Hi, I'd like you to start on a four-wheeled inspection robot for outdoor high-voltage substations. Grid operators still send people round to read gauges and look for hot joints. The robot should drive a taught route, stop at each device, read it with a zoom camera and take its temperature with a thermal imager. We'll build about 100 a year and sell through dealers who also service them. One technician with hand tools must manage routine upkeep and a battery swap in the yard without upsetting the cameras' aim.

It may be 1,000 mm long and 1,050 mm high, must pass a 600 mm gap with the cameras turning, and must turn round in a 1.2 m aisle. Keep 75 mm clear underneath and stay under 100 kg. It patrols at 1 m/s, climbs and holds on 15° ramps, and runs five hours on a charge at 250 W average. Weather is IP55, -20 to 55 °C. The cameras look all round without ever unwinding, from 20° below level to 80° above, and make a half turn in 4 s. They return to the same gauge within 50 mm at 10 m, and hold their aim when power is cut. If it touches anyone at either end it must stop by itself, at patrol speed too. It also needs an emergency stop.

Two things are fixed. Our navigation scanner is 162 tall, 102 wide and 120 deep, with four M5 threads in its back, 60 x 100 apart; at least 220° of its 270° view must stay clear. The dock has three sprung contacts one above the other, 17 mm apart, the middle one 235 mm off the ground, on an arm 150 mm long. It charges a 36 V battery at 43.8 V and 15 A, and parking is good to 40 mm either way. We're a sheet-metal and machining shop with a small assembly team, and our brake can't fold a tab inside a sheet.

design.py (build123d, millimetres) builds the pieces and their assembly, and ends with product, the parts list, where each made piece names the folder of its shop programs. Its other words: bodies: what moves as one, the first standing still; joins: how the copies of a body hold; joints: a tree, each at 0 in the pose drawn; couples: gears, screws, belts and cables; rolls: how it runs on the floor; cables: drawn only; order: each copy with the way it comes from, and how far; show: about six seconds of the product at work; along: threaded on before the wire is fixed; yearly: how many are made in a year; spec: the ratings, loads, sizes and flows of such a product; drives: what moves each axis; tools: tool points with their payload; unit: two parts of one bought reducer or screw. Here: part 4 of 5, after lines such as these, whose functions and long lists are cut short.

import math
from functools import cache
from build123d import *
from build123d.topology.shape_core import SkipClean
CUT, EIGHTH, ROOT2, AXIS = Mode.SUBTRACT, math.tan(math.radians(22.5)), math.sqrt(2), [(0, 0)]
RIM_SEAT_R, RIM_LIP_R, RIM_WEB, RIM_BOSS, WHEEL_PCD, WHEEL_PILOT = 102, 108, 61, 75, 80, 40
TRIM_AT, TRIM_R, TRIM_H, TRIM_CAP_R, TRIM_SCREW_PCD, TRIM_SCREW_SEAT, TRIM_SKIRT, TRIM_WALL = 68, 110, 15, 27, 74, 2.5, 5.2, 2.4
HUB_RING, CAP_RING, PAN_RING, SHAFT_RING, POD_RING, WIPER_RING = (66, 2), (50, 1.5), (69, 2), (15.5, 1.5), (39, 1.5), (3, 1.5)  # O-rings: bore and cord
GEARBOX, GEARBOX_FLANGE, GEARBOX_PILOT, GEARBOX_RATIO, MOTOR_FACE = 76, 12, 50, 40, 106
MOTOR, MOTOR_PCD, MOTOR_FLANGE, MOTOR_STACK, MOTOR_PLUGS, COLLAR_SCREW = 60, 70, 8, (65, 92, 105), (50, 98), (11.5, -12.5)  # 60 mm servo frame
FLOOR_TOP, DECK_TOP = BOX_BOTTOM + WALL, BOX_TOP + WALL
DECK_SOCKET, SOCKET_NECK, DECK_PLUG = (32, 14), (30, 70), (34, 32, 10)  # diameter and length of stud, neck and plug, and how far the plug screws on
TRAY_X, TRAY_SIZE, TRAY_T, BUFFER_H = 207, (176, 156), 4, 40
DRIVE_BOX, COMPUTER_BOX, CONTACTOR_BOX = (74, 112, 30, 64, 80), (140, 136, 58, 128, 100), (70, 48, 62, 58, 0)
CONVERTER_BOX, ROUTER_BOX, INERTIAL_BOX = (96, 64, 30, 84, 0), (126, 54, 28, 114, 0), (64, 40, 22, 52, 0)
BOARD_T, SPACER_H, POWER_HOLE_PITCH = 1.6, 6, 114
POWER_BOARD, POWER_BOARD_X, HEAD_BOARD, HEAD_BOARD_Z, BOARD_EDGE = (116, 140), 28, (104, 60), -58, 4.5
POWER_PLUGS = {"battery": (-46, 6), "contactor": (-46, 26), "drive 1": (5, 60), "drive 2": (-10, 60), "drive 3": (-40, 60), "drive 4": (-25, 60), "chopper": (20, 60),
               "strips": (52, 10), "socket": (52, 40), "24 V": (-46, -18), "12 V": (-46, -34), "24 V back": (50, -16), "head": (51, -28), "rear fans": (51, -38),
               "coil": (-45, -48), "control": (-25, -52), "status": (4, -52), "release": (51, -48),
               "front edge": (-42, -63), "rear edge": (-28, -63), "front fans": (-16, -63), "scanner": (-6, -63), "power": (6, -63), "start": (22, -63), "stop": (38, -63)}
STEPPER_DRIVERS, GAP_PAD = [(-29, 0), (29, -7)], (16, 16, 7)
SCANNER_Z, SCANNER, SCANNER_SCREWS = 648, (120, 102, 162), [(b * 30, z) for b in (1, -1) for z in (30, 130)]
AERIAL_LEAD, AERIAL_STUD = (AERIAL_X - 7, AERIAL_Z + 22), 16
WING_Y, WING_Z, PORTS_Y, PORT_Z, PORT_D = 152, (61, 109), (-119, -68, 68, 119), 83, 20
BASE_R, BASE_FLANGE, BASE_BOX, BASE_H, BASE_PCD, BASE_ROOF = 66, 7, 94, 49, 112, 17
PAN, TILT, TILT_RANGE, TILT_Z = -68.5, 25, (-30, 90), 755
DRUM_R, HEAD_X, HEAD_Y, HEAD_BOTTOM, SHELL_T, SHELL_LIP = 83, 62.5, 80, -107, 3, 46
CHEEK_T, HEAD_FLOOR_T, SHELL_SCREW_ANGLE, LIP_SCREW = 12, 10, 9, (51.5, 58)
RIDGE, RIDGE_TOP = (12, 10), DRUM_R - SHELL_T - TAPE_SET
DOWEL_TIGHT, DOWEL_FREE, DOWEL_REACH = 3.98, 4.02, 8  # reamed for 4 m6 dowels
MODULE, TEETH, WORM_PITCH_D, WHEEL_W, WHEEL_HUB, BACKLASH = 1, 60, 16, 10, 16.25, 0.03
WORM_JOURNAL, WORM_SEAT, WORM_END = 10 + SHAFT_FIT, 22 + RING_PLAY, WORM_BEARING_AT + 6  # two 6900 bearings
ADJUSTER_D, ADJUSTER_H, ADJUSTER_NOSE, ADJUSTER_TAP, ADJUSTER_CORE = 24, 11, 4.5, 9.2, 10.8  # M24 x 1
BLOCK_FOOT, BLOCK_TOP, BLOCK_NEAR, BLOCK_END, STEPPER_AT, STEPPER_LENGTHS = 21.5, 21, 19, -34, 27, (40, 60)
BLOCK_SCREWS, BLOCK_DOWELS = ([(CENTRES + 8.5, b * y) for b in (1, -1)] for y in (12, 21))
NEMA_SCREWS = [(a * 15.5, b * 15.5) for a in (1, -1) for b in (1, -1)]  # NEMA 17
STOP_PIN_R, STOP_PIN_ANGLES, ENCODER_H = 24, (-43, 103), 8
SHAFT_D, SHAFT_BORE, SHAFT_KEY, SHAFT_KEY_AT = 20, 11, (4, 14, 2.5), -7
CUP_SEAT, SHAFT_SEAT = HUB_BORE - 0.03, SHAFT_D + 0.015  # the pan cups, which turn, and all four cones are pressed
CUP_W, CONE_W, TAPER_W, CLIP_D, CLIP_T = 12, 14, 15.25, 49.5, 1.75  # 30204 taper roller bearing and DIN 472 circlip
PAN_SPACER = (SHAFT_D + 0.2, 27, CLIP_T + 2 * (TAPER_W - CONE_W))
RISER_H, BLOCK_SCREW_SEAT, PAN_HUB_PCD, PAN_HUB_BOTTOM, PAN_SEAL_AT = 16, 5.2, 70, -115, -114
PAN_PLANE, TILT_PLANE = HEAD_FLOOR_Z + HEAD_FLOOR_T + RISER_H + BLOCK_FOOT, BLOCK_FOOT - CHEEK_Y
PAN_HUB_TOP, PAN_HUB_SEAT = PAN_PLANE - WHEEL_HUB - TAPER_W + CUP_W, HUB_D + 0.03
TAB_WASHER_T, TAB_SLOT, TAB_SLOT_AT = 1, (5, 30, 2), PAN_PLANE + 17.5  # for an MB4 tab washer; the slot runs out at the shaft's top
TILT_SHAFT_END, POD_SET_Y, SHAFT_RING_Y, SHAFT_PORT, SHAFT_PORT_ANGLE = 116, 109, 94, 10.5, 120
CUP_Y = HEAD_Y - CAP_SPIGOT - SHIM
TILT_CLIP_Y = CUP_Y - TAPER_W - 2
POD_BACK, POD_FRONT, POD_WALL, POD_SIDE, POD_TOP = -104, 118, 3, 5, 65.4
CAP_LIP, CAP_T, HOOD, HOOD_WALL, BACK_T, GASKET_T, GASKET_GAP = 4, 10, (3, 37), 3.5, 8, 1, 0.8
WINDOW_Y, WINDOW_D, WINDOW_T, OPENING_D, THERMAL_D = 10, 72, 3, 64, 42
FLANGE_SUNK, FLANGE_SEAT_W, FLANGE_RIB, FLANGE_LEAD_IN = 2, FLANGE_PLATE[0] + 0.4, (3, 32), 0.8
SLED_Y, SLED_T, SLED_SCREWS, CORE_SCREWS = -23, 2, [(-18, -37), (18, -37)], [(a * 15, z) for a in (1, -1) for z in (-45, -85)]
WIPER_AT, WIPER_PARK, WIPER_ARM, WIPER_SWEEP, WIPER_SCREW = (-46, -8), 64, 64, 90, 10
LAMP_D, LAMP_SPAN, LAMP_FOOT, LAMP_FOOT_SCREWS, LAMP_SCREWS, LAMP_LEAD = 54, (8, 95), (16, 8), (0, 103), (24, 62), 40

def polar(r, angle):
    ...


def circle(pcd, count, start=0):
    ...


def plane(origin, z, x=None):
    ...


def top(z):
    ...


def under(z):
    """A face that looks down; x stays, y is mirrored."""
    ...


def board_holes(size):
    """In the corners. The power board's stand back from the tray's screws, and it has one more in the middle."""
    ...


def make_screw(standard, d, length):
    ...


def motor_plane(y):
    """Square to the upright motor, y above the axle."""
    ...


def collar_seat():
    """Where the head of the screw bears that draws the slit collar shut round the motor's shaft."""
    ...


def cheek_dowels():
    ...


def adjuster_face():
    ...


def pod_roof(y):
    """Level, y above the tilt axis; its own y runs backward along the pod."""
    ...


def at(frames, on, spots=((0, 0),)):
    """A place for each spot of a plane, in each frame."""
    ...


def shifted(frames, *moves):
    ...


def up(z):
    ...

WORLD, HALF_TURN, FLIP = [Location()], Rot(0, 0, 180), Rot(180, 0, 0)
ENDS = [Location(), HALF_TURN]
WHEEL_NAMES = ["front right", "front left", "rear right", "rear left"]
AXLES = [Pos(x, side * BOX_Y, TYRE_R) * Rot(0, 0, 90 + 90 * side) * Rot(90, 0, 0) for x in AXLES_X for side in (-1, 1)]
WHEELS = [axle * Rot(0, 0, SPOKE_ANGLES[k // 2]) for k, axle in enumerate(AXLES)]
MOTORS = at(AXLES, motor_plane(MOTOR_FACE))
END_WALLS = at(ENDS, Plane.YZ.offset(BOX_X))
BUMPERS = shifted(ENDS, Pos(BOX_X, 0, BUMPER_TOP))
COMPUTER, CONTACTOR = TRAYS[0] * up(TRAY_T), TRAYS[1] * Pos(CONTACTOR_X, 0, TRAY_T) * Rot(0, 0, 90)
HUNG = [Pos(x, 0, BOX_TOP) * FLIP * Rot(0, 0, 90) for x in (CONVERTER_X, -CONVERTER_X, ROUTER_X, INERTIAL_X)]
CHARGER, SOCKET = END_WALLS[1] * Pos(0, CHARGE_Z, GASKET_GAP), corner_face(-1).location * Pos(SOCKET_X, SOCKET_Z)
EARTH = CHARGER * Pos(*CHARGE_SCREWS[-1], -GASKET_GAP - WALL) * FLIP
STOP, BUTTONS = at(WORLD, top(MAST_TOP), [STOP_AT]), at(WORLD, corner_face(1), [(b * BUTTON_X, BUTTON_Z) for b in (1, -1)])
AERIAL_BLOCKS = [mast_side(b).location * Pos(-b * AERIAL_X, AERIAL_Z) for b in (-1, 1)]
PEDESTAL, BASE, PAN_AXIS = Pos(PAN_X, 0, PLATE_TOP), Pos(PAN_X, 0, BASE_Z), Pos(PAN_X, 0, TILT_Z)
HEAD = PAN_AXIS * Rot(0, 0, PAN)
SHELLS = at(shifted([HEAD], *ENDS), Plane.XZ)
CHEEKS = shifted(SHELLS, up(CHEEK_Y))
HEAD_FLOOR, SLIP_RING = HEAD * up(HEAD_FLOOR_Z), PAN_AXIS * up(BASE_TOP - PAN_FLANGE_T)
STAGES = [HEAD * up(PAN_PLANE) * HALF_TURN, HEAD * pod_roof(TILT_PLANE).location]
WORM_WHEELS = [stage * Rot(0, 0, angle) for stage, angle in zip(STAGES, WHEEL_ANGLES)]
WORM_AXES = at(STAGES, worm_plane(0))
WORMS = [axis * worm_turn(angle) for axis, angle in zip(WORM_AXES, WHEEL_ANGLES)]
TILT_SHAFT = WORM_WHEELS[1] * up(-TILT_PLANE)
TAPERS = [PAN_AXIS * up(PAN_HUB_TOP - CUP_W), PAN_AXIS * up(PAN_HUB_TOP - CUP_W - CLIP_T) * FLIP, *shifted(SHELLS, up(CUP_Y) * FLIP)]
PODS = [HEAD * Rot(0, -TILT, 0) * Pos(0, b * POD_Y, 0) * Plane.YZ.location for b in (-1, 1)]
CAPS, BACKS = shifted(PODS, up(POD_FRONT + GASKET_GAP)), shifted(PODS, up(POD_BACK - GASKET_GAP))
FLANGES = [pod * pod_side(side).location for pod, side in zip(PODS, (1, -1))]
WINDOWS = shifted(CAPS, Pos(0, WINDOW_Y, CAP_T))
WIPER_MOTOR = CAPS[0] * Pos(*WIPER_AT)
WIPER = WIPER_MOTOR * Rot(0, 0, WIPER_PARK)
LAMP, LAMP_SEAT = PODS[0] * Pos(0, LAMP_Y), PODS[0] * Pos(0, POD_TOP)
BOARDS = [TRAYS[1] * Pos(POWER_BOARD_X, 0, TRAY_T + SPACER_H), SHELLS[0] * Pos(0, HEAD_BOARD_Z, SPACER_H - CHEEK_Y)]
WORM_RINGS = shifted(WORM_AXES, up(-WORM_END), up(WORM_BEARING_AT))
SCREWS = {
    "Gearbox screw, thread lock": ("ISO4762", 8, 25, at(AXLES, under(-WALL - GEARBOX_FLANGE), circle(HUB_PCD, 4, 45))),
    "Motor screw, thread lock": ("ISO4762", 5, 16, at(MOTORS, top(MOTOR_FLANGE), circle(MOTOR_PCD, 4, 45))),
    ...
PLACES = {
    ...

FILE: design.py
    "Cheek dowel": at(CHEEKS, top(-DOWEL_REACH), cheek_dowels()), "Tilt block dowel": at(CHEEKS[:1], top(-DOWEL_REACH), BLOCK_DOWELS), "Pan block dowel": at(STAGES[:1], under(DOWEL_REACH - BLOCK_FOOT), BLOCK_DOWELS),
    "Thermal pad": at(BOARDS[1:], Plane.XY, STEPPER_DRIVERS), "Desiccant": shifted(BACKS, FLIP),
    "Pan hub": [HEAD], "Pan seal": [HEAD * up(PAN_SEAL_AT)], "Pan circlip": [HEAD * up(PAN_HUB_TOP - CUP_W - CLIP_T)], "Pan spacer": [TAPERS[0] * up(TAPER_W - CONE_W - PAN_SPACER[2])],
    "Pan tab washer": [PAN_AXIS * up(PAN_PLANE + WHEEL_W / 2)], "Pan lock nut": [PAN_AXIS * up(PAN_PLANE + WHEEL_W / 2 + TAB_WASHER_T)],
    "Taper bearing cup": TAPERS, "Taper bearing cone": TAPERS, "Head floor": [HEAD_FLOOR], "Worm riser": [STAGES[0] * up(-BLOCK_FOOT - RISER_H)],
    "Worm block": STAGES, "Worm": WORMS, "Worm wheel": WORM_WHEELS, "Wheel key": shifted(WORM_WHEELS, Pos(SHAFT_D / 2, 0, SHAFT_KEY_AT)),
    "Worm bearing outer ring": WORM_RINGS, "Worm bearing inner ring": WORM_RINGS, "Worm adjuster": shifted(WORM_AXES, up(-WORM_END)),
    "Stepper motor": shifted(WORM_AXES[:1], up(STEPPER_AT)), "Stepper motor shaft": shifted(WORMS[:1], up(STEPPER_AT)),
    "Tilt stepper motor": shifted(WORM_AXES[1:], up(STEPPER_AT)), "Tilt stepper motor shaft": shifted(WORMS[1:], up(STEPPER_AT)),
    "Encoder head": shifted(STAGES, up(BLOCK_TOP)), "Pan encoder ring": [WORM_WHEELS[0] * up(BLOCK_TOP + 1)], "Tilt encoder ring": [WORM_WHEELS[1] * up(BLOCK_TOP + 1)],
    "Stop pin": at(WORM_WHEELS[1:], top(-WHEEL_W / 2), [polar(STOP_PIN_R, a) for a in STOP_PIN_ANGLES]),
    "Drive cheek": CHEEKS[:1], "Board cheek": CHEEKS[1:], "Seal cap": shifted(CHEEKS, up(CHEEK_T)), "Tilt seal": shifted(CHEEKS, up(CHEEK_T)),
    "Tilt shaft": [TILT_SHAFT], "Tilt circlip": [TILT_SHAFT * up(TILT_CLIP_Y - 1.2)], "Support washer": [TILT_SHAFT * up(TILT_CLIP_Y)], "Tilt shim": shifted(SHELLS, up(CUP_Y)),
    "Port bush": at([TILT_SHAFT * Rot(0, 0, SHAFT_PORT_ANGLE)], Plane.YZ.offset(SHAFT_SEAT / 2)), "Shaft O-ring": shifted([TILT_SHAFT], up(-SHAFT_RING_Y), up(SHAFT_RING_Y)),
    "Cap O-ring": shifted(CHEEKS, up(CHEEK_T - 0.4)), "Sealing washer": at(CHEEKS[:1], top(CHEEK_T), BLOCK_SCREWS),
    "Cheek seal": CHEEKS, "Ridge bar": [HEAD * up(RIDGE_TOP)], "Ridge seal": [HEAD * up(RIDGE_TOP) * FLIP],
    "Head shell": SHELLS, "Name plate": at([HEAD], Plane.YZ.offset(HEAD_X), [(0, -81)]),
    "Camera tube": PODS[:1], "Thermal tube": PODS[1:], "Pod flange": FLANGES, "Camera cap": CAPS[:1], "Thermal cap": CAPS[1:], "Pod back": BACKS,
    "Pod gasket": shifted(PODS, *[up(z - GASKET_T / 2) for z in (POD_FRONT + GASKET_GAP / 2, POD_BACK - GASKET_GAP / 2)]),
    "Flange O-ring": shifted(FLANGES, up(-FLANGE_SUNK - 0.4)), "Lamp sleeve": at([LAMP_SEAT], pod_roof(-4), [(0, -LAMP_LEAD)]), "Camera sled": CAPS, "Zoom camera": CAPS[:1], "Thermal imager": CAPS[1:],
    "Camera window": [WINDOWS[0] * up(-WINDOW_T)], "Window ring": WINDOWS[1:], "Thermal window": [WINDOWS[1] * up(-4)],
    "Wiper motor": [WIPER_MOTOR], "Wiper motor shaft": [WIPER], "Wiper O-ring": [WIPER_MOTOR * up(1)], "Wiper arm": [WIPER * up(CAP_T + 1)], "Wiper blade": [WIPER * up(CAP_T + 1)],
    "Lamp body": [LAMP], "Lamp module": [LAMP * up(LAMP_SPAN[1] - 18)], "Lamp lens": [LAMP * up(LAMP_SPAN[1] - 4)], "Lamp foot": [LAMP_SEAT],
}


def placed(name, piece):
    return [place * piece for place in PLACES[name]]


def screws(name):
    return placed(name, make_screw(*SCREWS[name][:3]))


def of(name, *numbers):
    """The names of a piece's copies: all, or those of these numbers."""
    return [f"{name}-{k}" for k in numbers or range(1, len(PLACES[name]) + 1)]


def every(*names):
    return [copy for name in names for copy in of(name)]


def share(name, k, parts):
    """The copies that belong to the k-th of so many like groups."""
    copies = of(name)
    return copies[k * len(copies) // parts:(k + 1) * len(copies) // parts]


def of_board(name, k):
    """The copies on the power board, or on the head board."""
    first = len(board_holes(POWER_BOARD))
    return of(name)[first:] if k else of(name)[:first]


def point(frame, *local):
    return [round(v, 3) for v in (frame * Pos(*local or (0, 0, 0))).position]


def way(frame, *local):
    return [round(v, 6) for v in (frame * Pos(*local or (0, 0, 1))).position - frame.position]


def made(material, finish):
    return {"material": material, "finish": finish}


def bought(name, finish, grams, material=None, *threads):
    return {"bought": name, "finish": finish, "grams": grams, **({"material": material} if material else {}), **({"threads": [t for group in threads for t in group]} if threads else {})}


def threads(on, spots, d, depth, male=False, pitch=None):
    pitch = pitch or {3: 0.5, 4: 0.7, 5: 0.8, 6: 1, 8: 1.25}[d]
    return [{"male": male, "d": d, "pitch": pitch, "from": point(place), "to": point(place, 0, 0, -depth)} for place in at(WORLD, on, spots)]


SHEET, BAR, PROFILE, STAINLESS = "aluminium 5052-H32", "aluminium 6061-T6", "aluminium 6063-T6", "stainless steel 304"
BLACK, BLUE, CREAM, WHITE, BRIGHT = "#141516 paint", "#3f5f9f paint", "#deddd2 paint", "#dde3e8 paint", "aluminium"
WHEEL_UNIT = "pneumatic wheel 300 x 67, block tread, on a five-bolt rim, 100 kg"
GEARBOX_UNIT = "right-angle planetary gearbox 40:1, frame 76, hollow output 20 with keyway, 45 N m"
SERVO_UNIT = "servo motor 60 mm, 36 V 200 W, 0.64 N m, 3000 rpm, with 2500-line encoder and 24 V brake 0.65 N m"
STEPPER_UNIT = "two-phase stepper motor NEMA 17, 40 long, 1.5 A, 0.42 N m, flatted shaft"
TILT_STEPPER_UNIT = "two-phase stepper motor NEMA 17, 60 long, 1.5 A, 0.65 N m, flatted shaft"
DECK_UNIT = "sealed panel socket M32 on a neck, 36 ways and 2 coaxial, coded apart for head and mast, with gasket, nut and potted screw plug, IP67"
POWER_UNIT, RELEASE_UNIT = "lit latching push button 16 mm, IP65", "push button 22 mm, momentary, IP65"
TAPER_UNIT = "taper roller bearing 30204, 20 x 47 x 15.25"
STOP_UNIT = "mushroom emergency stop for a 22 hole, latching, two NC contacts, IP65"
SCANNER_UNIT = "outdoor laser scanner, 270 degrees, 24 V 8 W, Ethernet"
SONAR_UNIT, BUTTON_UNIT = "ultrasonic sensor M20, 12 V, IP67", "lit push button 16 mm, IP65"
AERIAL_UNIT, SOCKET_UNIT = "whip antenna with spring, M10 stud", "latched charging socket, 3 poles, 40 A, IP65"
VENT_UNIT, SIGNAL_UNIT = "membrane vent plug M8", "signal lamp for an 8 hole, 12 V, IP67"
SLIP_UNIT, WIPER_UNIT = "capsule slip ring 22 mm, 18 ways, 2 A, with Ethernet", "micro gear motor 12 mm, 12 V, 30 rpm, 0.2 N m, with encoder and flange"

MADE = {
    **dict.fromkeys(["Floor", "Right wall", "Left wall", "Front wall", "Rear wall", "Deck", "Hatch coaming", "Bulkhead", "Mast back", "Mast front", "Mast foot", "Scanner bracket"], made(SHEET, BLACK)),
    **dict.fromkeys(["Front bumper tray", "Rear bumper tray", "Bumper gusset"], made(SHEET, "#35373b paint")),
    **dict.fromkeys(["End cover", "Vent tongue", "Hatch"], made(SHEET, BLUE)),
    **dict.fromkeys(["Battery clamp", "Computer tray", "Power tray", "Tube bracket", "Camera sled", "Clamp plate"], made(SHEET, BRIGHT)),
    **dict.fromkeys(["Battery post", "Pedestal post", "Bearer", "Pedestal plate", "Mast plate", "Head plate", "Hub spacer", "Axle spacer", "Worm riser", "Head floor", "Ridge bar", "Cable tube"], made(BAR, BRIGHT)),
    **dict.fromkeys(["Hub housing", "Pan hub", "Seal cap", "Window ring", "Wiper arm", "Pod flange"], made(BAR, "#18191b anodised")),
    **dict.fromkeys(["Head base", "Drive cheek", "Board cheek", "Camera cap", "Thermal cap", "Pod back", "Lamp body", "Lamp foot"], made(BAR, CREAM)),
    **dict.fromkeys(["Head shell", "Camera tube", "Thermal tube"], made(PROFILE, CREAM)),
    **dict.fromkeys(["Pan shaft", "Tilt shaft"], made("stainless steel 303", "stainless steel")),
    **dict.fromkeys(["Right aerial block", "Left aerial block", "Lower speaker cup", "Upper speaker cup"], made("PA12", BLACK)),
    **dict.fromkeys(["Pedestal front", "Pedestal rear"], made("PA12", WHITE)),
    **dict.fromkeys(["Filter holder", "Filter drawer"], made("PA12", "grey plastic")), "Pan spacer": made("steel C45", "ground steel"),
    **dict.fromkeys(["Power board", "Head board"], made("FR4", "green plastic")),
    "Battery rail": made(PROFILE, BLACK), "Bumper rail": made(PROFILE, "#35373b paint"), "Wheel trim": made("ASA", "#d4d2cf paint"),
    "Axle": made("alloy steel 42CrMo4", "zinc steel"), "Worm": made("alloy steel 42CrMo4", "steel"),
    "Worm block": {**made(BAR, BRIGHT), "threads": threads(adjuster_face(), AXIS, ADJUSTER_D, ADJUSTER_TAP, pitch=1)},
    "Worm adjuster": {**made("stainless steel 303", "stainless steel"), "threads": threads(top(-ADJUSTER_NOSE), AXIS, ADJUSTER_D, ADJUSTER_H - ADJUSTER_NOSE, True, 1)},
    "Charge block": made("acetal (POM)", "black plastic"), "Charge strip": made("copper", "nickel"), "Name plate": made(STAINLESS, "#85837e paint"),
    **dict.fromkeys(["Pod gasket", "Charge gasket", "Strip gasket"], made("rubber EPDM", "grey rubber")),
}

BOUGHT = {
    **{name: {"bought": f"{kind} {'' if kind == 'TAPPING' else 'M'}{d}x{length}", "finish": "stainless steel"} for name, (kind, d, length, _) in SCREWS.items()},
    "Cover screw, nylon patch": {"bought": "ISO7380 M4x10", "finish": BLUE},
    **dict.fromkeys(["Hub bearing outer ring", "Hub bearing inner ring"], {"bought": "BEARING 6005"}),
    **dict.fromkeys(["Worm bearing outer ring", "Worm bearing inner ring"], {"bought": "BEARING 6900"}),
    **dict.fromkeys(["Hub circlip", "Pan circlip"], bought("bore circlip DIN 472 47 x 1.75", "blackened steel", 7, "spring steel")),
    "Axle circlip": bought("shaft circlip DIN 471 25 x 1.2", "blackened steel", 2, "spring steel"),
    "Tilt circlip": bought("shaft circlip DIN 471 20 x 1.2", "blackened steel", 1.3, "spring steel"),
    "Hub seal": bought("rotary shaft seal 30 x 47 x 7, type AS, nbr", "black rubber", 16, "rubber"),
    "Pan seal": bought("rotary shaft seal 25 x 47 x 7, type AS, nbr", "black rubber", 18, "rubber"),
    "Tilt seal": bought("rotary shaft seal 19 x 35 x 7, type AS, nbr", "black rubber", 10, "rubber"),
    "Axle key": bought("parallel key DIN 6885 A 6 x 6 x 28", "steel", 8, "steel C45"), "Wheel key": bought("parallel key DIN 6885 A 4 x 4 x 14", "steel", 2, "steel C45"),
    "Worm wheel": bought("stock throated worm wheel, module 1, 60 teeth, for a one-start worm of 16 at 38 centres, supplied finish-bored 20 with keyway and pin holes", "bronze", 260, "phosphor bronze"),
    "Taper bearing cup": bought(TAPER_UNIT, "ground steel", 40, "bearing steel 100Cr6"), "Taper bearing cone": bought(TAPER_UNIT, "ground steel", 80, "bearing steel 100Cr6"),
    **dict.fromkeys(["Skirt nut", "Bumper nut"], {"bought": "CLINCH M6"}), "Deck nut": {"bought": "CLINCH M5"}, **dict.fromkeys(["Mast nut", "Speaker nut", "Cover nut"], {"bought": "CLINCH M4"}),
    "Aerial nut": {"bought": "ISO4035 M10", "finish": "stainless steel"},
    "Base nut": {"bought": "ISO7040 M6", "finish": "stainless steel"}, "Earth nut": {"bought": "ISO4032 M4", "finish": "stainless steel"},
    **{f"{name} O-ring": {"bought": f"ORING {bore}x{cord}"} for name, (bore, cord) in dict(Hub=HUB_RING, Cap=CAP_RING, Pan=PAN_RING, Shaft=SHAFT_RING, Flange=POD_RING, Wiper=WIPER_RING).items()},
    **dict.fromkeys(["Stop pin", "Cheek dowel", "Tilt block dowel"], bought("hardened dowel pin ISO 8734 4 m6 x 20", "ground steel", 2, "stainless steel 420")),
    "Pan block dowel": bought("hardened dowel pin ISO 8734 4 m6 x 30", "ground steel", 3, "stainless steel 420"),
    "Tilt shim": bought("peelable shim ring 37 x 46.8 x 1, in leaves of 0.025", "stainless steel", 2.5, STAINLESS),
    "Support washer": bought("support washer DIN 988 S 20 x 28 x 2", "steel", 4.7, "spring steel"),
    "Contact sleeve": bought("tinned copper spacer 8 x 4.3 x 13", "tin", 4, "copper"), "Contact washer": bought("conical spring washer DIN 6796 4, pressed flat", "stainless steel", 0.4, "stainless spring steel 301"),
    "Thermal pad": bought("thermal gap pad 16 x 16 x 7, 5 W/mK, self-adhesive", "grey rubber", 5, "silicone"), "Desiccant": bought("silica gel sachet 10 g, self-adhesive", "white plastic", 11, "fabric"),
    "Tube bush": bought("rubber bush for a 13 hole and a 10 tube", "black rubber", 0.4, "rubber EPDM"),
    "Camera lead coupler": bought("keyed wire-to-wire plug and socket, 6 ways at 1.25, 1 A, on a self-adhesive holder", "white plastic", 2.5, "PA6"),
    "Sealing washer": bought("bonded sealing washer M5, 5.7 x 10 x 1", "stainless steel", 0.4, STAINLESS),
    "Ring terminal": bought("right-angle ring terminal M4 for 2.5 mm2", "tin", 2, "copper"),
    "Cable duct": bought("cable duct 22 x 70 with lid, self-adhesive, cut to 170", "grey plastic", 50, "PVC"),
    "Port bush": bought("rubber bush for a 10.5 hole", "black rubber", 0.3, "rubber EPDM"), "Lamp sleeve": bought("silicone tube 6 x 1.8, cut to 18", "grey rubber", 0.6, "silicone"),
    **{name: bought(f"EPDM sponge strip {width} x 3, self-adhesive", "black rubber", grams, "foam") for name, width, grams in (("Deck seal", 9, 2), ("Pedestal pad", 6, 0.3), ("Cheek seal", 3, 0.6), ("Ridge seal", 12, 0.7))},
    "Pan lock nut": bought("slotted lock nut KM4, M20x1", "steel", 19, "steel", threads(top(6), AXIS, SHAFT_D, 6, pitch=1)),
    "Pan tab washer": bought("tab washer MB4, DIN 5406", "steel", 3.5, "steel"),
    "Board spacer": bought("aluminium spacer 6 x 3.2 x 6", BRIGHT, 0.4, "aluminium"),
    "Tyre": bought(WHEEL_UNIT, "#1d1d1f rubber", 1400, "rubber NR"),
    "Rim": bought(WHEEL_UNIT, BLACK, 800, "aluminium A356", threads(top(TRIM_AT), circle(TRIM_SCREW_PCD, 5, 36), 3, TRIM_AT - RIM_WEB)),
    "Gearbox case": bought(GEARBOX_UNIT, BRIGHT, 1750, "aluminium", threads(motor_plane(MOTOR_FACE), circle(MOTOR_PCD, 4, 45), 5, 12)),
    "Gearbox output": bought(GEARBOX_UNIT, "steel", 350, "steel"), "Gearbox input": bought(GEARBOX_UNIT, "steel", 280, "steel", threads(collar_seat().offset(-4.75), AXIS, 4, 11)),
    "Wheel motor stator": bought(SERVO_UNIT, BRIGHT, 650, "aluminium"), "Wheel motor brake": bought(SERVO_UNIT, BLACK, 380, "steel"),
    "Wheel motor encoder": bought(SERVO_UNIT, "black plastic", 60, "PA6"), "Wheel motor rotor": bought(SERVO_UNIT, "steel", 310, "steel"),
    "Servo drive": bought("servo drive 24-48 V, 10 A, 20 A peak, CAN, with safe torque off, 24 V logic and brake supplies and a brake release input", BLACK, 290, "aluminium"),
    "Brake chopper": bought("shunt regulator, on at 45.5 V, with 2.2 ohm resistor and thermal cut-out, 100 W on a metal plate, 900 W for 2 s", BRIGHT, 350, "aluminium"),
    "Battery": bought("lithium iron phosphate battery 36 V 50 Ah with management board on RS-485, main switch, fuse and thermistor, self-warming for charging below 0 C, flame-retardant case", "#2b4a72 paint", 16000, "aluminium"),
    "Computer": bought("fanless industrial computer 24 V 35 W, CAN, eight serial ports, eight isolated inputs", "#5b5f64 paint", 1500, "aluminium"),
    "Contactor": bought("DC contactor 48 V 50 A, 24 V coil, with mirror contact", "black plastic", 260, "PA6"),
    "Converter 24 V": bought("DC-DC converter 36 V to 24 V 8 A", BRIGHT, 300, "aluminium"), "Converter 12 V": bought("DC-DC converter 36 V to 12 V 5 A", BRIGHT, 300, "aluminium"),
    "Router": bought("wireless router with five-port 100BASE-TX switch and fused passive 12 V PoE on the spare pairs of two ports, 12 V 6 W, two antenna leads", "#5b5f64 paint", 280, "aluminium"),
    "Inertial unit": bought("inertial measuring unit, 12 V, RS-232", "#c8601e paint", 80, "aluminium"),
    "Rubber buffer": bought("rubber buffer 20 x 40, M5 female both ends", "black rubber", 24, "rubber", threads(top(BUFFER_H), AXIS, 5, 9), threads(under(0), AXIS, 5, 9)),
    "Deck socket": bought(DECK_UNIT, "black plastic", 70, "PA6", threads(top(-0.5), AXIS, DECK_SOCKET[0], DECK_SOCKET[1] - 0.5, True, 1.5), threads(top(SOCKET_NECK[1]), AXIS, SOCKET_NECK[0], DECK_PLUG[2] + 3, True, 1.5)),
    "Deck socket nut": bought(DECK_UNIT, "black plastic", 4, "PA6", threads(top(6), AXIS, DECK_SOCKET[0], 6, pitch=1.5)), "Deck socket gasket": bought(DECK_UNIT, "black rubber", 0.5, "rubber EPDM"),
    "Deck plug": bought(DECK_UNIT, "black plastic", 40, "PA6", threads(Plane.XY, AXIS, SOCKET_NECK[0], DECK_PLUG[2], pitch=1.5)),
    "Fan": bought("fan 60 x 25, 24 V 2 W, 38 m3/h, with thermostat, IP55", "black plastic", 64, "PBT-GF30"),
    "Filter mat": bought("filter mat 52 x 52 x 6, open-cell foam, 45 ppi", "grey rubber", 0.5, "foam"), "Fan gasket": bought("flat gasket 60 x 60 x 1", "black rubber", 1.5, "rubber EPDM"),
    "Lead grommet": bought("sealing grommet for a 3 lead and a 9 hole in 4 sheet, with a short sleeve", "black rubber", 0.6, "rubber EPDM"),
    "Mast grommet": bought("sealing grommet for a 3 lead and a 9 hole in 5 sheet", "black rubber", 0.6, "rubber EPDM"),
    "Speaker grommet": bought("sealing grommet for a 3 lead and a 9 hole in 2 sheet", "black rubber", 0.5, "rubber EPDM"),
    "Hatch seal": bought("EPDM sponge strip 10 x 6, self-adhesive", "black rubber", 9, "foam"), "Battery pad": bought("EPDM sponge strip 30 x 6, self-adhesive", "black rubber", 6, "foam"),
    "Safety edge": bought("safety edge 22 x 28, two normally closed channels on a four-core lead, 490 long, self-adhesive", "#3a3b3f rubber", 240, "rubber EPDM"),
    "Emergency stop button body": bought(STOP_UNIT, "black plastic", 42, "PA6", threads(top(-0.5), AXIS, 22, 12.5, True, 1.5)),
    "Emergency stop button head": bought(STOP_UNIT, "red plastic", 14, "PA6"),
    "Emergency stop button nut": bought(STOP_UNIT, "grey plastic", 4, "PA6", threads(top(6), AXIS, 22, 6, pitch=1.5)),
    **{name: bought(unit, "stainless steel", 18, STAINLESS, threads(top(-0.5), AXIS, 16, 14, True, 1)) for name, unit in (("Push button", BUTTON_UNIT), ("Power button", POWER_UNIT))},
    **{f"{name} nut": bought(unit, "stainless steel", 2, STAINLESS, threads(top(2.5), AXIS, 16, 2.5, pitch=1)) for name, unit in (("Push button", BUTTON_UNIT), ("Power button", POWER_UNIT))},
    "Brake release button": bought(RELEASE_UNIT, "stainless steel", 36, STAINLESS, threads(top(-0.5), AXIS, 22, 14, True, 1)),
    "Brake release button nut": bought(RELEASE_UNIT, "stainless steel", 4, STAINLESS, threads(top(4), AXIS, 22, 4, pitch=1)),
    "Charge socket": bought(SOCKET_UNIT, "black plastic", 110, "PA6"), "Charge socket latch": bought(SOCKET_UNIT, "stainless steel", 12, STAINLESS),
    "Handle": bought("stainless bow handle, 82 between screws, fixed from the front", "stainless steel", 70, STAINLESS),
    "Star knob": bought("star knob 40, M6x12 stud", "black plastic", 20, "PA6", threads(Plane.XY, AXIS, 6, 12, True)),
    "Laser scanner back": bought(SCANNER_UNIT, BLACK, 300, "aluminium", threads(Plane.YZ, SCANNER_SCREWS, 5, 10)),
    "Laser scanner": bought(SCANNER_UNIT, CREAM, 700, "aluminium"), "Laser scanner window": bought(SCANNER_UNIT, "black plastic", 100, "PC"),
    "Aerial foot": bought(AERIAL_UNIT, "white plastic", 25, "ASA", threads(Plane.XY, AXIS, 10, AERIAL_STUD, True, 1.5)), "Aerial whip": bought(AERIAL_UNIT, "stainless steel", 8, STAINLESS),
    "Loudspeaker": bought("weatherproof active loudspeaker 52 x 123, 12 V 10 W", "#1b1c20 plastic", 260, "ASA"),
    "Vent plug": bought(VENT_UNIT, "stainless steel", 6, STAINLESS, threads(top(-0.5), AXIS, 8, 7.5, True, 0.75)),
    "Status lamp": bought(SIGNAL_UNIT, "white plastic", 3, "PC", threads(top(-0.5), AXIS, 8, 8, True, 0.75)),
    **{f"{name} nut": bought(unit, "stainless steel", 1, STAINLESS, threads(top(2.5), AXIS, 8, 2.5, pitch=0.75)) for name, unit in (("Vent plug", VENT_UNIT), ("Status lamp", SIGNAL_UNIT))},
    "Ultrasonic sensor": bought(SONAR_UNIT, "#1e2a48 plastic", 20, "PBT-GF30", threads(top(-0.5), AXIS, PORT_D, 14, True, 1.5)),
    "Ultrasonic sensor face": bought(SONAR_UNIT, "white plastic", 1, "PBT-GF30"),
    "Ultrasonic sensor nut": bought(SONAR_UNIT, "black plastic", 2, "PA6", threads(top(3), AXIS, PORT_D, 3, pitch=1.5)),
    "Slip ring": bought(SLIP_UNIT, "black plastic", 30, "PC"), "Slip ring rotor": bought(SLIP_UNIT, "black plastic", 5, "PC"),
    "Stepper motor": bought(STEPPER_UNIT, BLACK, 275, "steel", threads(under(0), NEMA_SCREWS, 3, 4.5)), "Stepper motor shaft": bought(STEPPER_UNIT, "steel", 5, "steel"),
    "Tilt stepper motor": bought(TILT_STEPPER_UNIT, BLACK, 490, "steel", threads(under(0), NEMA_SCREWS, 3, 4.5)), "Tilt stepper motor shaft": bought(TILT_STEPPER_UNIT, "steel", 5, "steel"),
    "Encoder head": bought("absolute magnetic encoder read head, 14 bit, 5 V", "black plastic", 12, "PA6"),
    "Pan encoder ring": bought("magnetic encoder ring 18 x 32 x 6", "dark grey plastic", 14, "steel"), "Tilt encoder ring": bought("magnetic encoder ring 20 x 32 x 6", "dark grey plastic", 13, "steel"),
    "Zoom camera": bought("network zoom camera block, 1080p, 30x, 12 V 5 W, one 6-way socket for Ethernet and supply", "#4a4c58 paint", 330, "aluminium", threads(plane((0, SLED_Y, 0), (0, -1, 0), (1, 0, 0)), CORE_SCREWS, 3, 5)),
    "Thermal imager": bought("network thermal imager core with 25 mm lens, 12 V 3 W, one 6-way socket for Ethernet and supply", BLACK, 290, "aluminium", threads(plane((0, SLED_Y, 0), (0, -1, 0), (1, 0, 0)), CORE_SCREWS, 3, 5)),
    "Camera window": bought("coated glass window 72 x 3", "clear", 30, "glass"), "Thermal window": bought("coated germanium window 48 x 2", "chrome", 19, "glass"),
    "Wiper motor": bought(WIPER_UNIT, "steel", 16, "steel"), "Wiper motor shaft": bought(WIPER_UNIT, "stainless steel", 1.3, STAINLESS),
    "Wiper blade": bought("wiper rubber with a 0.7 lip, 50 long", "black rubber", 1, "rubber EPDM"),
    "Lamp module": bought("LED module 44 mm, three reflectors, 12 V 3 W", "chrome", 22, "aluminium"), "Lamp lens": bought("glass lens 46 x 3", "clear", 12, "glass"),
}


def pairs(first, second, how):
    """Joins each copy of the first piece to its share of the second's."""
    return [[a, b, how] for k, a in enumerate(of(first)) for b in share(second, k, len(PLACES[first]))]


WALLS, BUMPER_TRAYS = every("Right wall", "Left wall", "Front wall", "Rear wall"), every("Front bumper tray", "Rear bumper tray")
JOINS = [
    *[["Floor-1", copy, "weld"] for copy in WALLS + of("Battery rail")], *[[a, b, "weld"] for a in WALLS[:2] for b in WALLS[2:]],
    *[[tray, copy, "weld"] for k, tray in enumerate(BUMPER_TRAYS) for copy in of("Bumper rail", k + 1) + share("Bumper gusset", k, 2)], *pairs("Bumper rail", "Safety edge", "glue"),
    ["Mast back-1", "Mast foot-1", "weld"], ["Mast back-1", "Scanner bracket-1", "weld"], *pairs("End cover", "Vent tongue", "weld"),
    *pairs("Hub housing", "Hub seal", "press"), *pairs("Hub housing", "Hub circlip", "snap"),
    *pairs("Axle", "Hub bearing inner ring", "press"), *pairs("Axle", "Axle circlip", "snap"), *pairs("Wheel motor rotor", "Gearbox input", "clamp"),
    *pairs("Mast front", "Speaker nut", "press"), *[[a, b, "snap"] for a, b in zip(WALLS[2:] + 2 * of("Deck"), of("Lead grommet"))], *pairs("Mast back", "Mast grommet", "snap"), *pairs("Mast front", "Speaker grommet", "snap"),
    ["Deck-1", "Hatch coaming-1", "weld"], ["Hatch-1", "Hatch seal-1", "glue"], ["Battery clamp-1", "Battery pad-1", "glue"], *pairs("Deck", "Skirt nut", "press"), *pairs("Deck", "Cover nut", "press"),
    *pairs("Deck", "Deck seal", "glue"), ["Left wall-1", "Cable duct-1", "glue"], ["Right wall-1", "Cable duct-2", "glue"], *pairs("Head plate", "Pedestal pad", "glue"), *pairs("Mast back", "Mast nut", "press"),
    ["Drive cheek-1", "Cheek seal-1", "glue"], ["Board cheek-1", "Cheek seal-2", "glue"], ["Ridge bar-1", "Ridge seal-1", "glue"], ["Tilt shaft-1", "Port bush-1", "glue"], ["Lamp foot-1", "Lamp sleeve-1", "press"],
    *[[WALLS[k % 2], nut, "press"] for k, nut in enumerate(of("Deck nut"))], *[[WALLS[2 + k], nut, "press"] for k in range(2) for nut in share("Bumper nut", k, 2)],
    *pairs("Worm", "Worm bearing inner ring", "press"), *pairs("Seal cap", "Tilt seal", "press"),
    *[["Pan hub-1", cup, "press"] for cup in of("Taper bearing cup", 1, 2)], *pairs("Head floor", "Pan block dowel", "press"), *pairs("Drive cheek", "Tilt block dowel", "press"),
    *[[side, dowel, "press"] for k, side in enumerate(every("Drive cheek", "Board cheek")) for dowel in share("Cheek dowel", k, 2)],
    *pairs("Head board", "Thermal pad", "glue"), *pairs("Pod back", "Desiccant", "glue"), *pairs("Tube bracket", "Camera lead coupler", "glue"), *pairs("Tilt shaft", "Pod flange", "clamp"),
    *[[a, b, "press"] for a, b in zip(["Pan shaft-1", "Pan shaft-1", "Tilt shaft-1", "Tilt shaft-1"], of("Taper bearing cone"))],
    ["Pan hub-1", "Pan seal-1", "press"], ["Pan hub-1", "Pan circlip-1", "snap"], ["Tilt shaft-1", "Tilt circlip-1", "snap"],
    *[["Worm wheel-2", pin, "press"] for pin in of("Stop pin")], ["Pan shaft-1", "Pan encoder ring-1", "glue"], ["Tilt shaft-1", "Tilt encoder ring-1", "glue"],
    ["Cable tube-1", "Slip ring rotor-1", "glue"], ["Tube bracket-1", "Tube bush-1", "glue"], ["Tube bush-1", "Cable tube-1", "press"], ["Head shell-1", "Name plate-1", "glue"],
    ["Camera cap-1", "Camera window-1", "glue"], ["Thermal cap-1", "Window ring-1", "glue"], ["Window ring-1", "Thermal window-1", "glue"],
    ["Wiper arm-1", "Wiper blade-1", "glue"], ["Lamp body-1", "Lamp module-1", "glue"], ["Lamp body-1", "Lamp lens-1", "glue"],
]

ON_WHEEL = ["Axle", "Axle key", "Axle circlip", "Axle spacer", "Hub bearing inner ring", "Gearbox output", "Rim", "Tyre", "Wheel trim", "Wheel bolt, thread lock", "Trim screw, nylon patch"]
ON_WORM, STEPPERS = ["Worm", "Worm bearing inner ring", "Worm set screw, thread lock"], ["Stepper motor", "Tilt stepper motor"]
BODIES = {
    "chassis": ["Floor-1"],
    **{f"{name} wheel": [copy for piece in ON_WHEEL for copy in share(piece, k, 4)] for k, name in enumerate(WHEEL_NAMES)},
    **{f"{name} rotor": of("Wheel motor rotor", k + 1) + of("Gearbox input", k + 1) + of("Collar screw, thread lock", k + 1) for k, name in enumerate(WHEEL_NAMES)},
    "head": every("Head floor", "Pan hub", "Pan hub screw, thread lock", "Pan seal", "Pan circlip", "Taper bearing cup", "Worm riser", "Worm block", "Pan block screw, thread lock", "Tilt block screw, thread lock",
                  "Worm bearing outer ring", "Worm adjuster", *STEPPERS, "Stepper screw, thread lock", "Encoder head", "Encoder screw", "Tube bracket", "Cable tube", "Slip ring rotor",
                  "Drive cheek", "Board cheek", "Cheek screw, thread lock", "Seal cap", "Seal cap screw, thread lock", "Tilt seal", "Head shell", "Shell screw", "Name plate", "Head board",
                  "Cap O-ring", "Sealing washer", "Cheek seal", "Ridge bar", "Ridge seal", "Ridge screw, thread lock",
                  "Tilt shim", "Cheek dowel", "Tilt block dowel", "Pan block dowel", "Tube bush", "Camera lead coupler", "Thermal pad")
    + of_board("Board spacer", 1) + of_board("Board screw", 1),
    **{f"{name} worm": [copy for piece in ON_WORM for copy in share(piece, k, 2)] + of(f"{STEPPERS[k]} shaft") for k, name in enumerate(("pan", "tilt"))},
    "pods": every("Tilt shaft", "Tilt circlip", "Tilt encoder ring", "Stop pin", "Pod flange", "Flange screw, thread lock", "Pod set screw, thread lock", "Camera tube", "Thermal tube",
                  "Camera cap", "Thermal cap", "Pod back", "Pod gasket", "Cap screw", "Back screw", "Camera sled", "Sled screw, thread lock", "Camera screw, thread lock", "Zoom camera", "Thermal imager",
                  "Camera window", "Window ring", "Thermal window", "Wiper motor", "Wiper motor screw, thread lock", "Wiper O-ring", "Lamp body", "Lamp module", "Lamp lens", "Lamp foot", "Lamp screw, thread lock", "Lamp foot screw, thread lock",
                  "Support washer", "Pod clamp screw, thread lock", "Desiccant", "Port bush", "Shaft O-ring", "Flange O-ring", "Lamp sleeve")
    + of("Taper bearing cone", 3, 4) + ["Worm wheel-2", "Wheel key-2"],
    "wiper": every("Wiper motor shaft", "Wiper arm", "Wiper blade", "Wiper set screw, thread lock"),
}


def joint(name, on, moves, frame, axis, limits=None):
    return {"name": name, "type": "hinge", "on": on, "moves": moves, "at": point(frame), "axis": axis, **({"range": limits} if limits else {})}


JOINTS = [
    *[joint(f"{name} wheel", "chassis", f"{name} wheel", axle, [0, 1, 0]) for name, axle in zip(WHEEL_NAMES, AXLES)],
    *[joint(f"{name} rotor", "chassis", f"{name} rotor", motor, [0, 0, 1]) for name, motor in zip(WHEEL_NAMES, MOTORS)],
    joint("pan", "chassis", "head", HEAD * up(PAN_HUB_TOP - CUP_W), [0, 0, 1]),
    joint("tilt", "head", "pods", HEAD, way(HEAD, 0, -1, 0), [limit - TILT for limit in TILT_RANGE]),
    *[joint(f"{name} worm", "head", f"{name} worm", axis, way(axis)) for name, axis in zip(("pan", "tilt"), WORM_AXES)],
    joint("wiper", "pods", "wiper", WIPER, way(WIPER, 0, 0, -1), [0, WIPER_SWEEP]),
]


def put(copies, frame=WORLD[0], direction=(0, 0, 1), travel=60):
    return {"put": [copies] if isinstance(copies, str) else copies, "from": way(frame, *direction), "travel": travel}


def fit(copies, travel=60, direction=(0, 0, 1)):
    """Steps that bring copies in along their own axes, those of one direction together."""
    steps = {}
    for copy in copies:
        name, _, number = copy.rpartition("-")
        steps.setdefault(tuple(way(PLACES[name][int(number) - 1], *direction)), []).append(copy)
    return [{"put": group, "from": list(along), "travel": travel} for along, group in steps.items()]


def drive(name, k=0, parts=1, sunk=0):
    return fit(share(name, k, parts), SCREWS[name][2] + sunk + 2)


def group(name, *steps):
    return {"group": name, "steps": [{"put": [steps[0]] if isinstance(steps[0], str) else steps[0]}, *steps[1:]]}


def route(copies, *moves):
    return {"put": [copies] if isinstance(copies, str) else copies, "path": [list(move) for move in moves]}


BELOW, AHEAD, BEHIND, LEFT, RIGHT = (0, 0, -1), (1, 0, 0), (-1, 0, 0), (0, 1, 0), (0, -1, 0)


def wheel_drive_steps(k):
    axle, n = AXLES[k], k + 1
    one = lambda *names: [f"{name}-{n}" for name in names]
    rings = lambda j: [f"Hub bearing {ring} ring-{2 * k + j}" for ring in ("outer", "inner")]
    # While the axle is pressed in, the inboard inner ring stands on a sleeve
    return [
        group(f"gearmotor {n}", one("Gearbox case", "Gearbox output", "Gearbox input"),
              put(one("Wheel motor stator", "Wheel motor brake", "Wheel motor encoder", "Wheel motor rotor")), *drive("Motor screw, thread lock", k, 4), *drive("Collar screw, thread lock", k, 4, 28)),
        group(f"hub {n}", one("Hub housing"), put(rings(1), axle), put(one("Hub spacer", "Axle spacer"), axle), put(rings(2), axle), put(one("Hub circlip"), axle), put(one("Hub seal"), axle),
              put(one("Axle"), axle, travel=110), put(one("Axle circlip"), axle, BELOW), put(one("Axle key"), WHEELS[k], AHEAD, 10), put(one("Hub O-ring"), axle, BELOW)),
        put(f"@hub {n}", axle), route(f"@gearmotor {n}", way(axle, 0, 0, -50), (0, 0, 300)), *drive("Gearbox screw, thread lock", k, 4, GEARBOX - GEARBOX_FLANGE),
    ]


def wheel_steps(k):
    return [put(of("Rim", k + 1) + of("Tyre", k + 1), AXLES[k]), *drive("Wheel bolt, thread lock", k, 4), put(of("Wheel trim", k + 1), AXLES[k]), *drive("Trim screw, nylon patch", k, 4)]


def tray_steps(k, tray, *units):
    """A tray is fitted out on the bench, lowered into the open chassis over its wired servo drives, and screwed from under the floor."""
    name = tray.lower()
    return [group(name, f"{tray}-1", put(share("Rubber buffer", k, 2), direction=BELOW), *drive("Tray screw, thread lock", k, 2), *units),
            put(f"@{name}", travel=300), *drive("Buffer screw, thread lock", k, 2)]


def bumper_steps(k):
    n = k + 1
    return [group(f"bumper {n}", BUMPER_TRAYS[k], put(of("Bumper rail", n), direction=BELOW), put(share("Bumper gusset", k, 2), direction=BELOW), put(of("Safety edge", n), BUMPERS[k], AHEAD)),
            put(f"@bumper {n}", BUMPERS[k], AHEAD), *drive("Bumper screw, thread lock", k, 2)]


def aerial_steps(k, holder):
    n = k + 1
    return [group(f"aerial {n}", f"{holder}-1", put(of("Aerial foot", n) + of("Aerial whip", n), travel=20), route(f"Aerial nut-{n}", (0, 0, -8), way(AERIAL_BLOCKS[k], 0, 0, -40))),
            put(f"@aerial {n}", AERIAL_BLOCKS[k])]

def filter_steps(k):
    """As in service: the drawers go in from over the battery bay, and the bulkhead closes behind them."""
    inward = lambda travel: way(ENDS[k], -travel, 0, 0)
    drawers = [step for n in (2 * k + 1, 2 * k + 2) for step in (group(f"filter {n}", f"Filter drawer-{n}", put(of("Filter mat", n))), route(f"@filter {n}", inward(125), (0, 300, 0)))]
    return [*drawers, route(f"Bulkhead-{k + 1}", inward(20), (0, 0, 20), (0, 400, 0)), *fit(share("Clamp plate", k, 2), 20), *drive("Bulkhead screw", k, 2)]


def worm_drive(k):
    axis, n = WORM_AXES[k], k + 1
    rings = lambda j: [f"Worm bearing {ring} ring-{2 * k + j}" for ring in ("outer", "inner")]
    # The set screw is only run in here; it is tightened through the block's window once the motor is on
    return group(f"worm drive {n}", f"Worm block-{n}",
                 group(f"worm {n}", f"Worm-{n}", *drive("Worm set screw, thread lock", k, 2), put(rings(1), axis, BELOW), put(rings(2), axis)), put(f"@worm {n}", axis, BELOW), put(of("Worm adjuster", n), axis, BELOW, 12),
                 put(every(STEPPERS[k], f"{STEPPERS[k]} shaft"), axis), *drive("Stepper screw, thread lock", k, 2))


def pod_steps(k, tube, cap, core, before, inside):
    pod, n = PODS[k], k + 1
    return [
        put(of("Shaft O-ring", n), FLANGES[k], BELOW, 20),
        group(f"pod {n}", f"{tube}-1", put(of("Flange O-ring", n), FLANGES[k]), put(of("Pod flange", n), FLANGES[k]), *drive("Flange screw, thread lock", k, 2), *before),
        put(f"@pod {n}", FLANGES[k], BELOW), *drive("Pod set screw, thread lock", k, 2, -POD_BACK), *drive("Pod clamp screw, thread lock", k, 2, POD_FRONT),
        group(f"sled {n}", f"Camera sled-{n}", put(of(core), pod, LEFT), *drive("Camera screw, thread lock", k, 2)),
        group(f"cap {n}", f"{cap}-1", *inside, put(f"@sled {n}", pod, BELOW), *drive("Sled screw, thread lock", k, 2)),
        put(of("Pod gasket", 2 * k + 1), pod), put(f"@cap {n}", pod, travel=130), *drive("Cap screw", k, 2),
        put(of("Pod gasket", 2 * n), pod, BELOW), group(f"back {n}", f"Pod back-{n}", put(of("Desiccant", n), pod)), put(f"@back {n}", pod, BELOW), *drive("Back screw", k, 2),
    ]


HEAD_STEPS = [
    group("slip ring", ["Slip ring-1", "Slip ring rotor-1"], put("Cable tube-1")), put("@slip ring", direction=BELOW, travel=120), *drive("Slip ring screw, nylon patch"),
    group("pan hub", "Pan hub-1", put("Pan circlip-1"), put(["Taper bearing cup-1", "Taper bearing cone-1"]), put("Pan spacer-1", direction=BELOW), put(["Taper bearing cup-2", "Taper bearing cone-2"], direction=BELOW),
          put("Pan seal-1", direction=BELOW), put("Head floor-1"), *drive("Pan hub screw, thread lock")),
    # A sleeve on the upper cone presses both cones home through the spacer. The nut is torqued against that stack, and then locked by its tab.
    put("@pan hub", travel=100), put("Wheel key-1", WORM_WHEELS[0], AHEAD, 10), put("Worm wheel-1"), put("Pan tab washer-1"), put("Pan lock nut-1"), put("Pan encoder ring-1"),
    worm_drive(0), put("Worm riser-1"), put("@worm drive 1", STAGES[0], AHEAD), *fit(of("Pan block dowel"), 40), *drive("Pan block screw, thread lock", sunk=6),
    put("Pan O-ring-1", direction=BELOW), put("Head base-1", direction=BELOW), *drive("Pan shaft screw, thread lock", sunk=BASE_H - BASE_ROOF),
    put("Encoder head-1"), group("tube bracket", "Tube bracket-1", put("Tube bush-1"), put(of("Camera lead coupler"))), put("@tube bracket"), *drive("Encoder screw", 0, 2),
    group("tilt drive", "Tilt shaft-1", put("Wheel key-2", WORM_WHEELS[1], AHEAD, 10),
          group("tilt wheel", "Worm wheel-2", *fit(of("Stop pin"), 25)), put("@tilt wheel", TILT_SHAFT, BELOW, 70),
          put("Tilt encoder ring-1", TILT_SHAFT, travel=140), put("Tilt circlip-1", TILT_SHAFT), put("Support washer-1", TILT_SHAFT), *fit(of("Port bush"), 10),
          put(["Taper bearing cup-3", "Taper bearing cone-3"], CHEEKS[0]),
          group("drive cheek", "Drive cheek-1", *fit(share("Cheek dowel", 0, 2), 25), put("Cheek seal-1", CHEEKS[0], BELOW)), put("@drive cheek", CHEEKS[0]),
          worm_drive(1), put("@worm drive 2", STAGES[1], AHEAD), *fit(of("Tilt block dowel"), 25), *fit(of("Sealing washer")), *drive("Tilt block screw, thread lock"), put("Encoder head-2", STAGES[1], AHEAD), *drive("Encoder screw", 1, 2)),
    put("@tilt drive", CHEEKS[0], travel=200), *drive("Cheek screw, thread lock", 0, 2),
    group("board cheek", "Board cheek-1", *fit(share("Cheek dowel", 1, 2), 25), put("Cheek seal-2", CHEEKS[1], BELOW),
          *fit(of_board("Board spacer", 1)), *fit(of("Thermal pad")), *fit(of("Head board")), *fit(of_board("Board screw", 1), 14)),
    put("@board cheek", CHEEKS[1]), *drive("Cheek screw, thread lock", 1, 2), put(["Taper bearing cup-4", "Taper bearing cone-4"], CHEEKS[1]),
    put("Ridge bar-1"), *drive("Ridge screw, thread lock"), put("Ridge seal-1"),
    *fit(of("Tilt shim")), *fit(of("Cap O-ring")),
    *[step for n in (1, 2) for step in (group(f"seal cap {n}", f"Seal cap-{n}", *fit(of("Tilt seal", n), 12, BELOW)), put(f"@seal cap {n}", CHEEKS[n - 1]))], *drive("Seal cap screw, thread lock"),
    *pod_steps(0, "Camera tube", "Camera cap", "Zoom camera",
               [group("lamp", "Lamp body-1", put("Lamp module-1", LAMP), put("Lamp lens-1", LAMP), put("Lamp foot-1", LAMP, RIGHT), *drive("Lamp screw, thread lock"), put("Lamp sleeve-1", LAMP, RIGHT)), put("@lamp", LAMP, LEFT), *drive("Lamp foot screw, thread lock")],
               [put("Camera window-1", PODS[0]), put("Wiper O-ring-1", PODS[0], BELOW), put(["Wiper motor-1", "Wiper motor shaft-1"], PODS[0], BELOW), *drive("Wiper motor screw, thread lock"),
                group("wiper", "Wiper arm-1", put("Wiper blade-1", PODS[0], BELOW)), put("@wiper", PODS[0]), *drive("Wiper set screw, thread lock")]),
    *pod_steps(1, "Thermal tube", "Thermal cap", "Thermal imager", [], [put("Window ring-1", PODS[1]), put("Thermal window-1", PODS[1], BELOW)]),
    # The pods' leads are drawn through the tilt shaft by their small plugs, and plugged in before the shells close the head
    *fit(of("Head shell"), 90, AHEAD), *drive("Shell screw"), *fit(of("Name plate")),
    group("posts", "Head plate-1", put(of("Pedestal pad"), direction=BELOW), put(of("Pedestal post"), direction=BELOW), *drive("Post head screw, thread lock")),
    put("@posts", direction=BELOW), *drive("Base bolt"), *[route(nut, (0, 0, 12), (*spot, 0)) for nut, spot in zip(of("Base nut"), circle(BASE_PCD, 4))],
    put("Pedestal plate-1", direction=BELOW), *drive("Post foot screw, thread lock"),
]

MAST_STEPS = [
    *[route(share("Mast nut", k, 2), (0, 10 - 20 * k, 0), (120, 0, 0)) for k in range(2)],
    put("Mast foot-1", direction=BELOW), put("Scanner bracket-1"), put("Status lamp-1"), put("Status lamp nut-1", direction=BELOW, travel=12),
    put(["Emergency stop button body-1", "Emergency stop button head-1"], STOP[0]), *fit(of("Emergency stop button nut"), 45, BELOW), put("Mast plate-1", direction=BELOW), *drive("Mast foot screw, thread lock"),
    put(["Laser scanner-1", "Laser scanner back-1", "Laser scanner window-1"], direction=BEHIND), *drive("Scanner screw, thread lock"),
    *fit(of("Brake release button")), *fit(of("Brake release button nut"), 35, BELOW),
    group("mast front", "Mast front-1", *fit(of("Speaker nut"), 10), put("Vent plug-1", direction=AHEAD), put("Vent plug nut-1", direction=BEHIND), put("Speaker grommet-1", direction=AHEAD),
          put("Lower speaker cup-1", direction=AHEAD), put("Loudspeaker-1"), put("Upper speaker cup-1"), *drive("Speaker cup screw"), *drive("Upper cup screw, nylon patch", sunk=25)),
    put("@mast front", direction=AHEAD, travel=90), *drive("Mast screw, thread lock"), *fit(of("Mast grommet")),
]

# Chassis, bumpers, deck, end covers and mast are welded and coated before any nut, unit or cable goes in; the order lists only the pieces
ORDER = [
    {"put": ["Floor-1"]}, put(of("Battery rail")), put("Right wall-1", direction=RIGHT), put("Left wall-1", direction=LEFT), *fit(every("Front wall", "Rear wall")),
    *[route(of("Deck nut")[k::2], (0, 0, -10), (0, 40 - 80 * k, 0), (0, 0, 60)) for k in range(2)],
    *[route(share("Bumper nut", k, 2), way(END_WALLS[k], 0, 0, -30), (0, 0, 300)) for k in range(2)],
    *[step for k in range(4) for step in wheel_drive_steps(k)],
    put(of("Servo drive"), travel=300), *drive("Drive screw, thread lock"), put("Brake chopper-1", travel=300), *drive("Chopper screw, thread lock"),
    *[route(duct, way(end, 0, -30, 0), (0, 0, 160)) for duct, end in zip(of("Cable duct"), ENDS)], put(of("Battery post"), travel=300), *drive("Battery post screw, thread lock"),
    group("charge block", "Charge block-1", *fit(of("Strip gasket")), *fit(of("Charge strip")), *drive("Strip screw, nylon patch"),
          *fit(of("Contact sleeve")), *fit(of("Ring terminal", 1, 2, 3)), *fit(of("Contact washer")), *drive("Contact screw")),
    put("Charge gasket-1", CHARGER), put("@charge block", CHARGER), *drive("Charge block screw, nylon patch"), *drive("Earth screw, nylon patch"),
    *[route(copy, way(EARTH, 0, 0, 30), (0, 0, 200)) for copy in ("Ring terminal-4", "Earth nut-1")],
    put(["Charge socket-1", "Charge socket latch-1"], SOCKET), *drive("Socket screw"),
    *fit(every("Power button", "Push button")), *fit(every("Power button nut", "Push button nut"), 28, BELOW),
    *fit(of("Lead grommet", 1, 2)), *[step for k in range(2) for step in bumper_steps(k)], *[step for k in range(4) for step in wheel_steps(k)],
    *tray_steps(0, "Computer tray", put("Computer-1"), *drive("Computer screw, thread lock")),
    *tray_steps(1, "Power tray", put("Contactor-1"), *drive("Contactor screw, thread lock"), put(of_board("Board spacer", 0)), put("Power board-1"), *fit(of_board("Board screw", 0), 14)),
    # The chassis is wired from above while it is open, and the deck's leads are plugged in as it is lowered
    group("deck", "Deck-1", put("Hatch coaming-1"), *fit(every("Skirt nut", "Cover nut"), 10), put(of("Deck seal"), direction=BELOW), put(of("Bearer")), *drive("Bearer screw, thread lock"),
          put(of("Deck socket gasket")), put(of("Deck socket")), put(of("Deck socket nut"), direction=BELOW), put(of("Lead grommet", 3, 4)), put(of("Fan gasket")), put(of("Fan")), put(of("Filter holder")), *drive("Fan screw, thread lock"),
          *fit(every("Converter 24 V", "Converter 12 V", "Router", "Inertial unit")), *drive("Deck unit screw, thread lock")),
    put("@deck"), *drive("Deck screw, thread lock"),
    *[step for k, cover in enumerate(of("End cover")) for step in (group(f"cover {k + 1}", cover, *fit(share("Vent tongue", k, 2), 10)), put(f"@cover {k + 1}", travel=100))],
    *fit(of("Handle")), *drive("Handle screw, thread lock"), *drive("Cover screw, nylon patch"),
    # The battery goes in with its main switch off. To lift it out later, the pods are set level and ahead.
    put("Battery-1", travel=350),
    group("battery clamp", "Battery clamp-1", put("Battery pad-1", direction=BELOW)), put("@battery clamp", travel=100), *drive("Battery clamp screw, thread lock"),
    # The leads of head and mast end in the deck plugs, which are screwed on in the open and pass through the mounting plates
    *fit(of("Deck plug"), 15),
    group("head", "Pan shaft-1", *HEAD_STEPS), put("@head"), *drive("Plate screw, thread lock", 0, 2),
    group("pedestal front", "Pedestal front-1", *[put(of("Ultrasonic sensor", n) + of("Ultrasonic sensor face", n), direction=AHEAD) for n in range(1, 5)], *fit(of("Ultrasonic sensor nut"), 30, BELOW)),
    put("@pedestal front", direction=AHEAD, travel=90), put("Pedestal rear-1", direction=BEHIND, travel=90), *drive("Pedestal screw"),
    group("mast", "Mast back-1", *MAST_STEPS), put("@mast"), *drive("Plate screw, thread lock", 1, 2),
    # The aerial blocks stand over four of the mast's screws, so they follow them; their leads wait in the grommets and are plugged on
    *aerial_steps(0, "Right aerial block"), *aerial_steps(1, "Left aerial block"), *drive("Aerial block screw, nylon patch"),
    *filter_steps(0), *filter_steps(1),
    group("hatch", "Hatch-1", put("Hatch seal-1", direction=BELOW)), put("@hatch", travel=50), *fit(of("Star knob"), 15),
]


def on(frame, *points):
    return [point(frame, *p) for p in points]


def cable(d, colour, *runs):
    """Each run is a body and the corners of the cable's way on it, which are rounded to 3.2 d. Between two runs the cable hangs free."""
    stops = []
    for body, way_points in runs:
        p = [Vector(*corner) for corner in way_points]
        legs = [(b - a).normalized() for a, b in zip(p, p[1:])]
        stops.append((body, p[0], legs[0]))
        for corner, before, after in zip(p[1:], legs, legs[1:]):
            setback = 3.2 * d * math.tan(math.radians(before.get_angle(after)) / 2)
            stops += [(body, corner - before * setback, before), (body, corner + after * setback, after)]
        stops.append((body, p[-1], legs[-1]))
    return {"d": d, "finish": f"{colour} rubber", "through": [[body, [round(v, 2) for v in spot], [round(v, 4) for v in heading]] for body, spot, heading in stops]}


def fixed(d, colour, *way_points):
    return cable(d, colour, ("chassis", way_points))


# The plugs on the cables' ends and the ties that bundle them are not drawn. No plug fits a socket where it could start a fire or disable the stop.

def upright(spot, z):
    return [tuple(spot), (spot[0], spot[1], z)]


def power(name, z, aside=0):
    return upright(point(BOARDS[0], POWER_PLUGS[name][0], POWER_PLUGS[name][1] + aside, BOARD_T + 6), z)


def unit(frame, box, along, z):
    return upright(point(frame, along, box[1] / 2 - 5.5, box[2] - 2), z)


def computer(along, z):
    return unit(COMPUTER, COMPUTER_BOX, along, z)


def router(along, z):
    return unit(HUNG[2], ROUTER_BOX, along, z)


def converter(k, along, z):
    return unit(HUNG[k], CONVERTER_BOX, along, z)


def servo(end, y, x):
    """From a drive's plug out under the tray."""
    return [(end * (TRAY_X - DRIVE_BOX[1] / 2 + 1.5), y, DRIVE_PLUG_Z), (end * x, y, DRIVE_PLUG_Z)]


def riser(end, side, kind, z):
    """On from there sideways, and up beside the battery, clear of the tray's way out."""
    plug, x, y = RISERS[kind]
    return [*servo(end, side * plug, x), *upright((end * x, side * y, DRIVE_PLUG_Z), z)]


def floor_lead(end, side):
    """From a drive's control plug under the other leads to the side wall."""
    return [*servo(end, side * 54, 140), (end * LANE_X, side * 54, FLOOR_LANE_Z), (end * LANE_X, side * LANE_Y, FLOOR_LANE_Z)]


def lane(side, z, front=70, rear=70):
    """From the front bay to the rear one, along a side wall."""
    return [(LANE_X, side * front, z), (LANE_X, side * LANE_Y, z), (-LANE_X, side * LANE_Y, z), (-LANE_X, side * rear, z)]


def link(d, colour, start, end, *between):
    return fixed(d, colour, *start, *between, *reversed(end))


def through_deck(d, colour, above, spot, end, *between):
    """The lead of the head or the mast to its deck plug, and the one from the deck socket on."""
    top_z = DECK_TOP + GASKET_GAP + SOCKET_NECK[1] + DECK_PLUG[1] - DECK_PLUG[2]
    return [fixed(d, colour, *above, (*spot, top_z)), link(d, colour, upright((*spot, DECK_TOP + GASKET_GAP - DECK_SOCKET[1]), end[-1][2]), end, *between)]


def motor_cables(k):
    end, side, motor = 1 - 2 * (k // 2), 2 * (k % 2) - 1, MOTORS[k]
    plug, encoder = (point(motor, 0, MOTOR / 2 + 10, z) for z in MOTOR_PLUGS)
    return [fixed(6, "orange", *riser(end, side, "motor", plug[2]), (end * RISERS["motor"][1], side * 48, plug[2]), (plug[0], side * 48, plug[2]), plug),
            fixed(4, "green", *riser(end, side, "encoder", 324), (encoder[0], side * 68, 324), (encoder[0], side * 68, encoder[2]), encoder)]
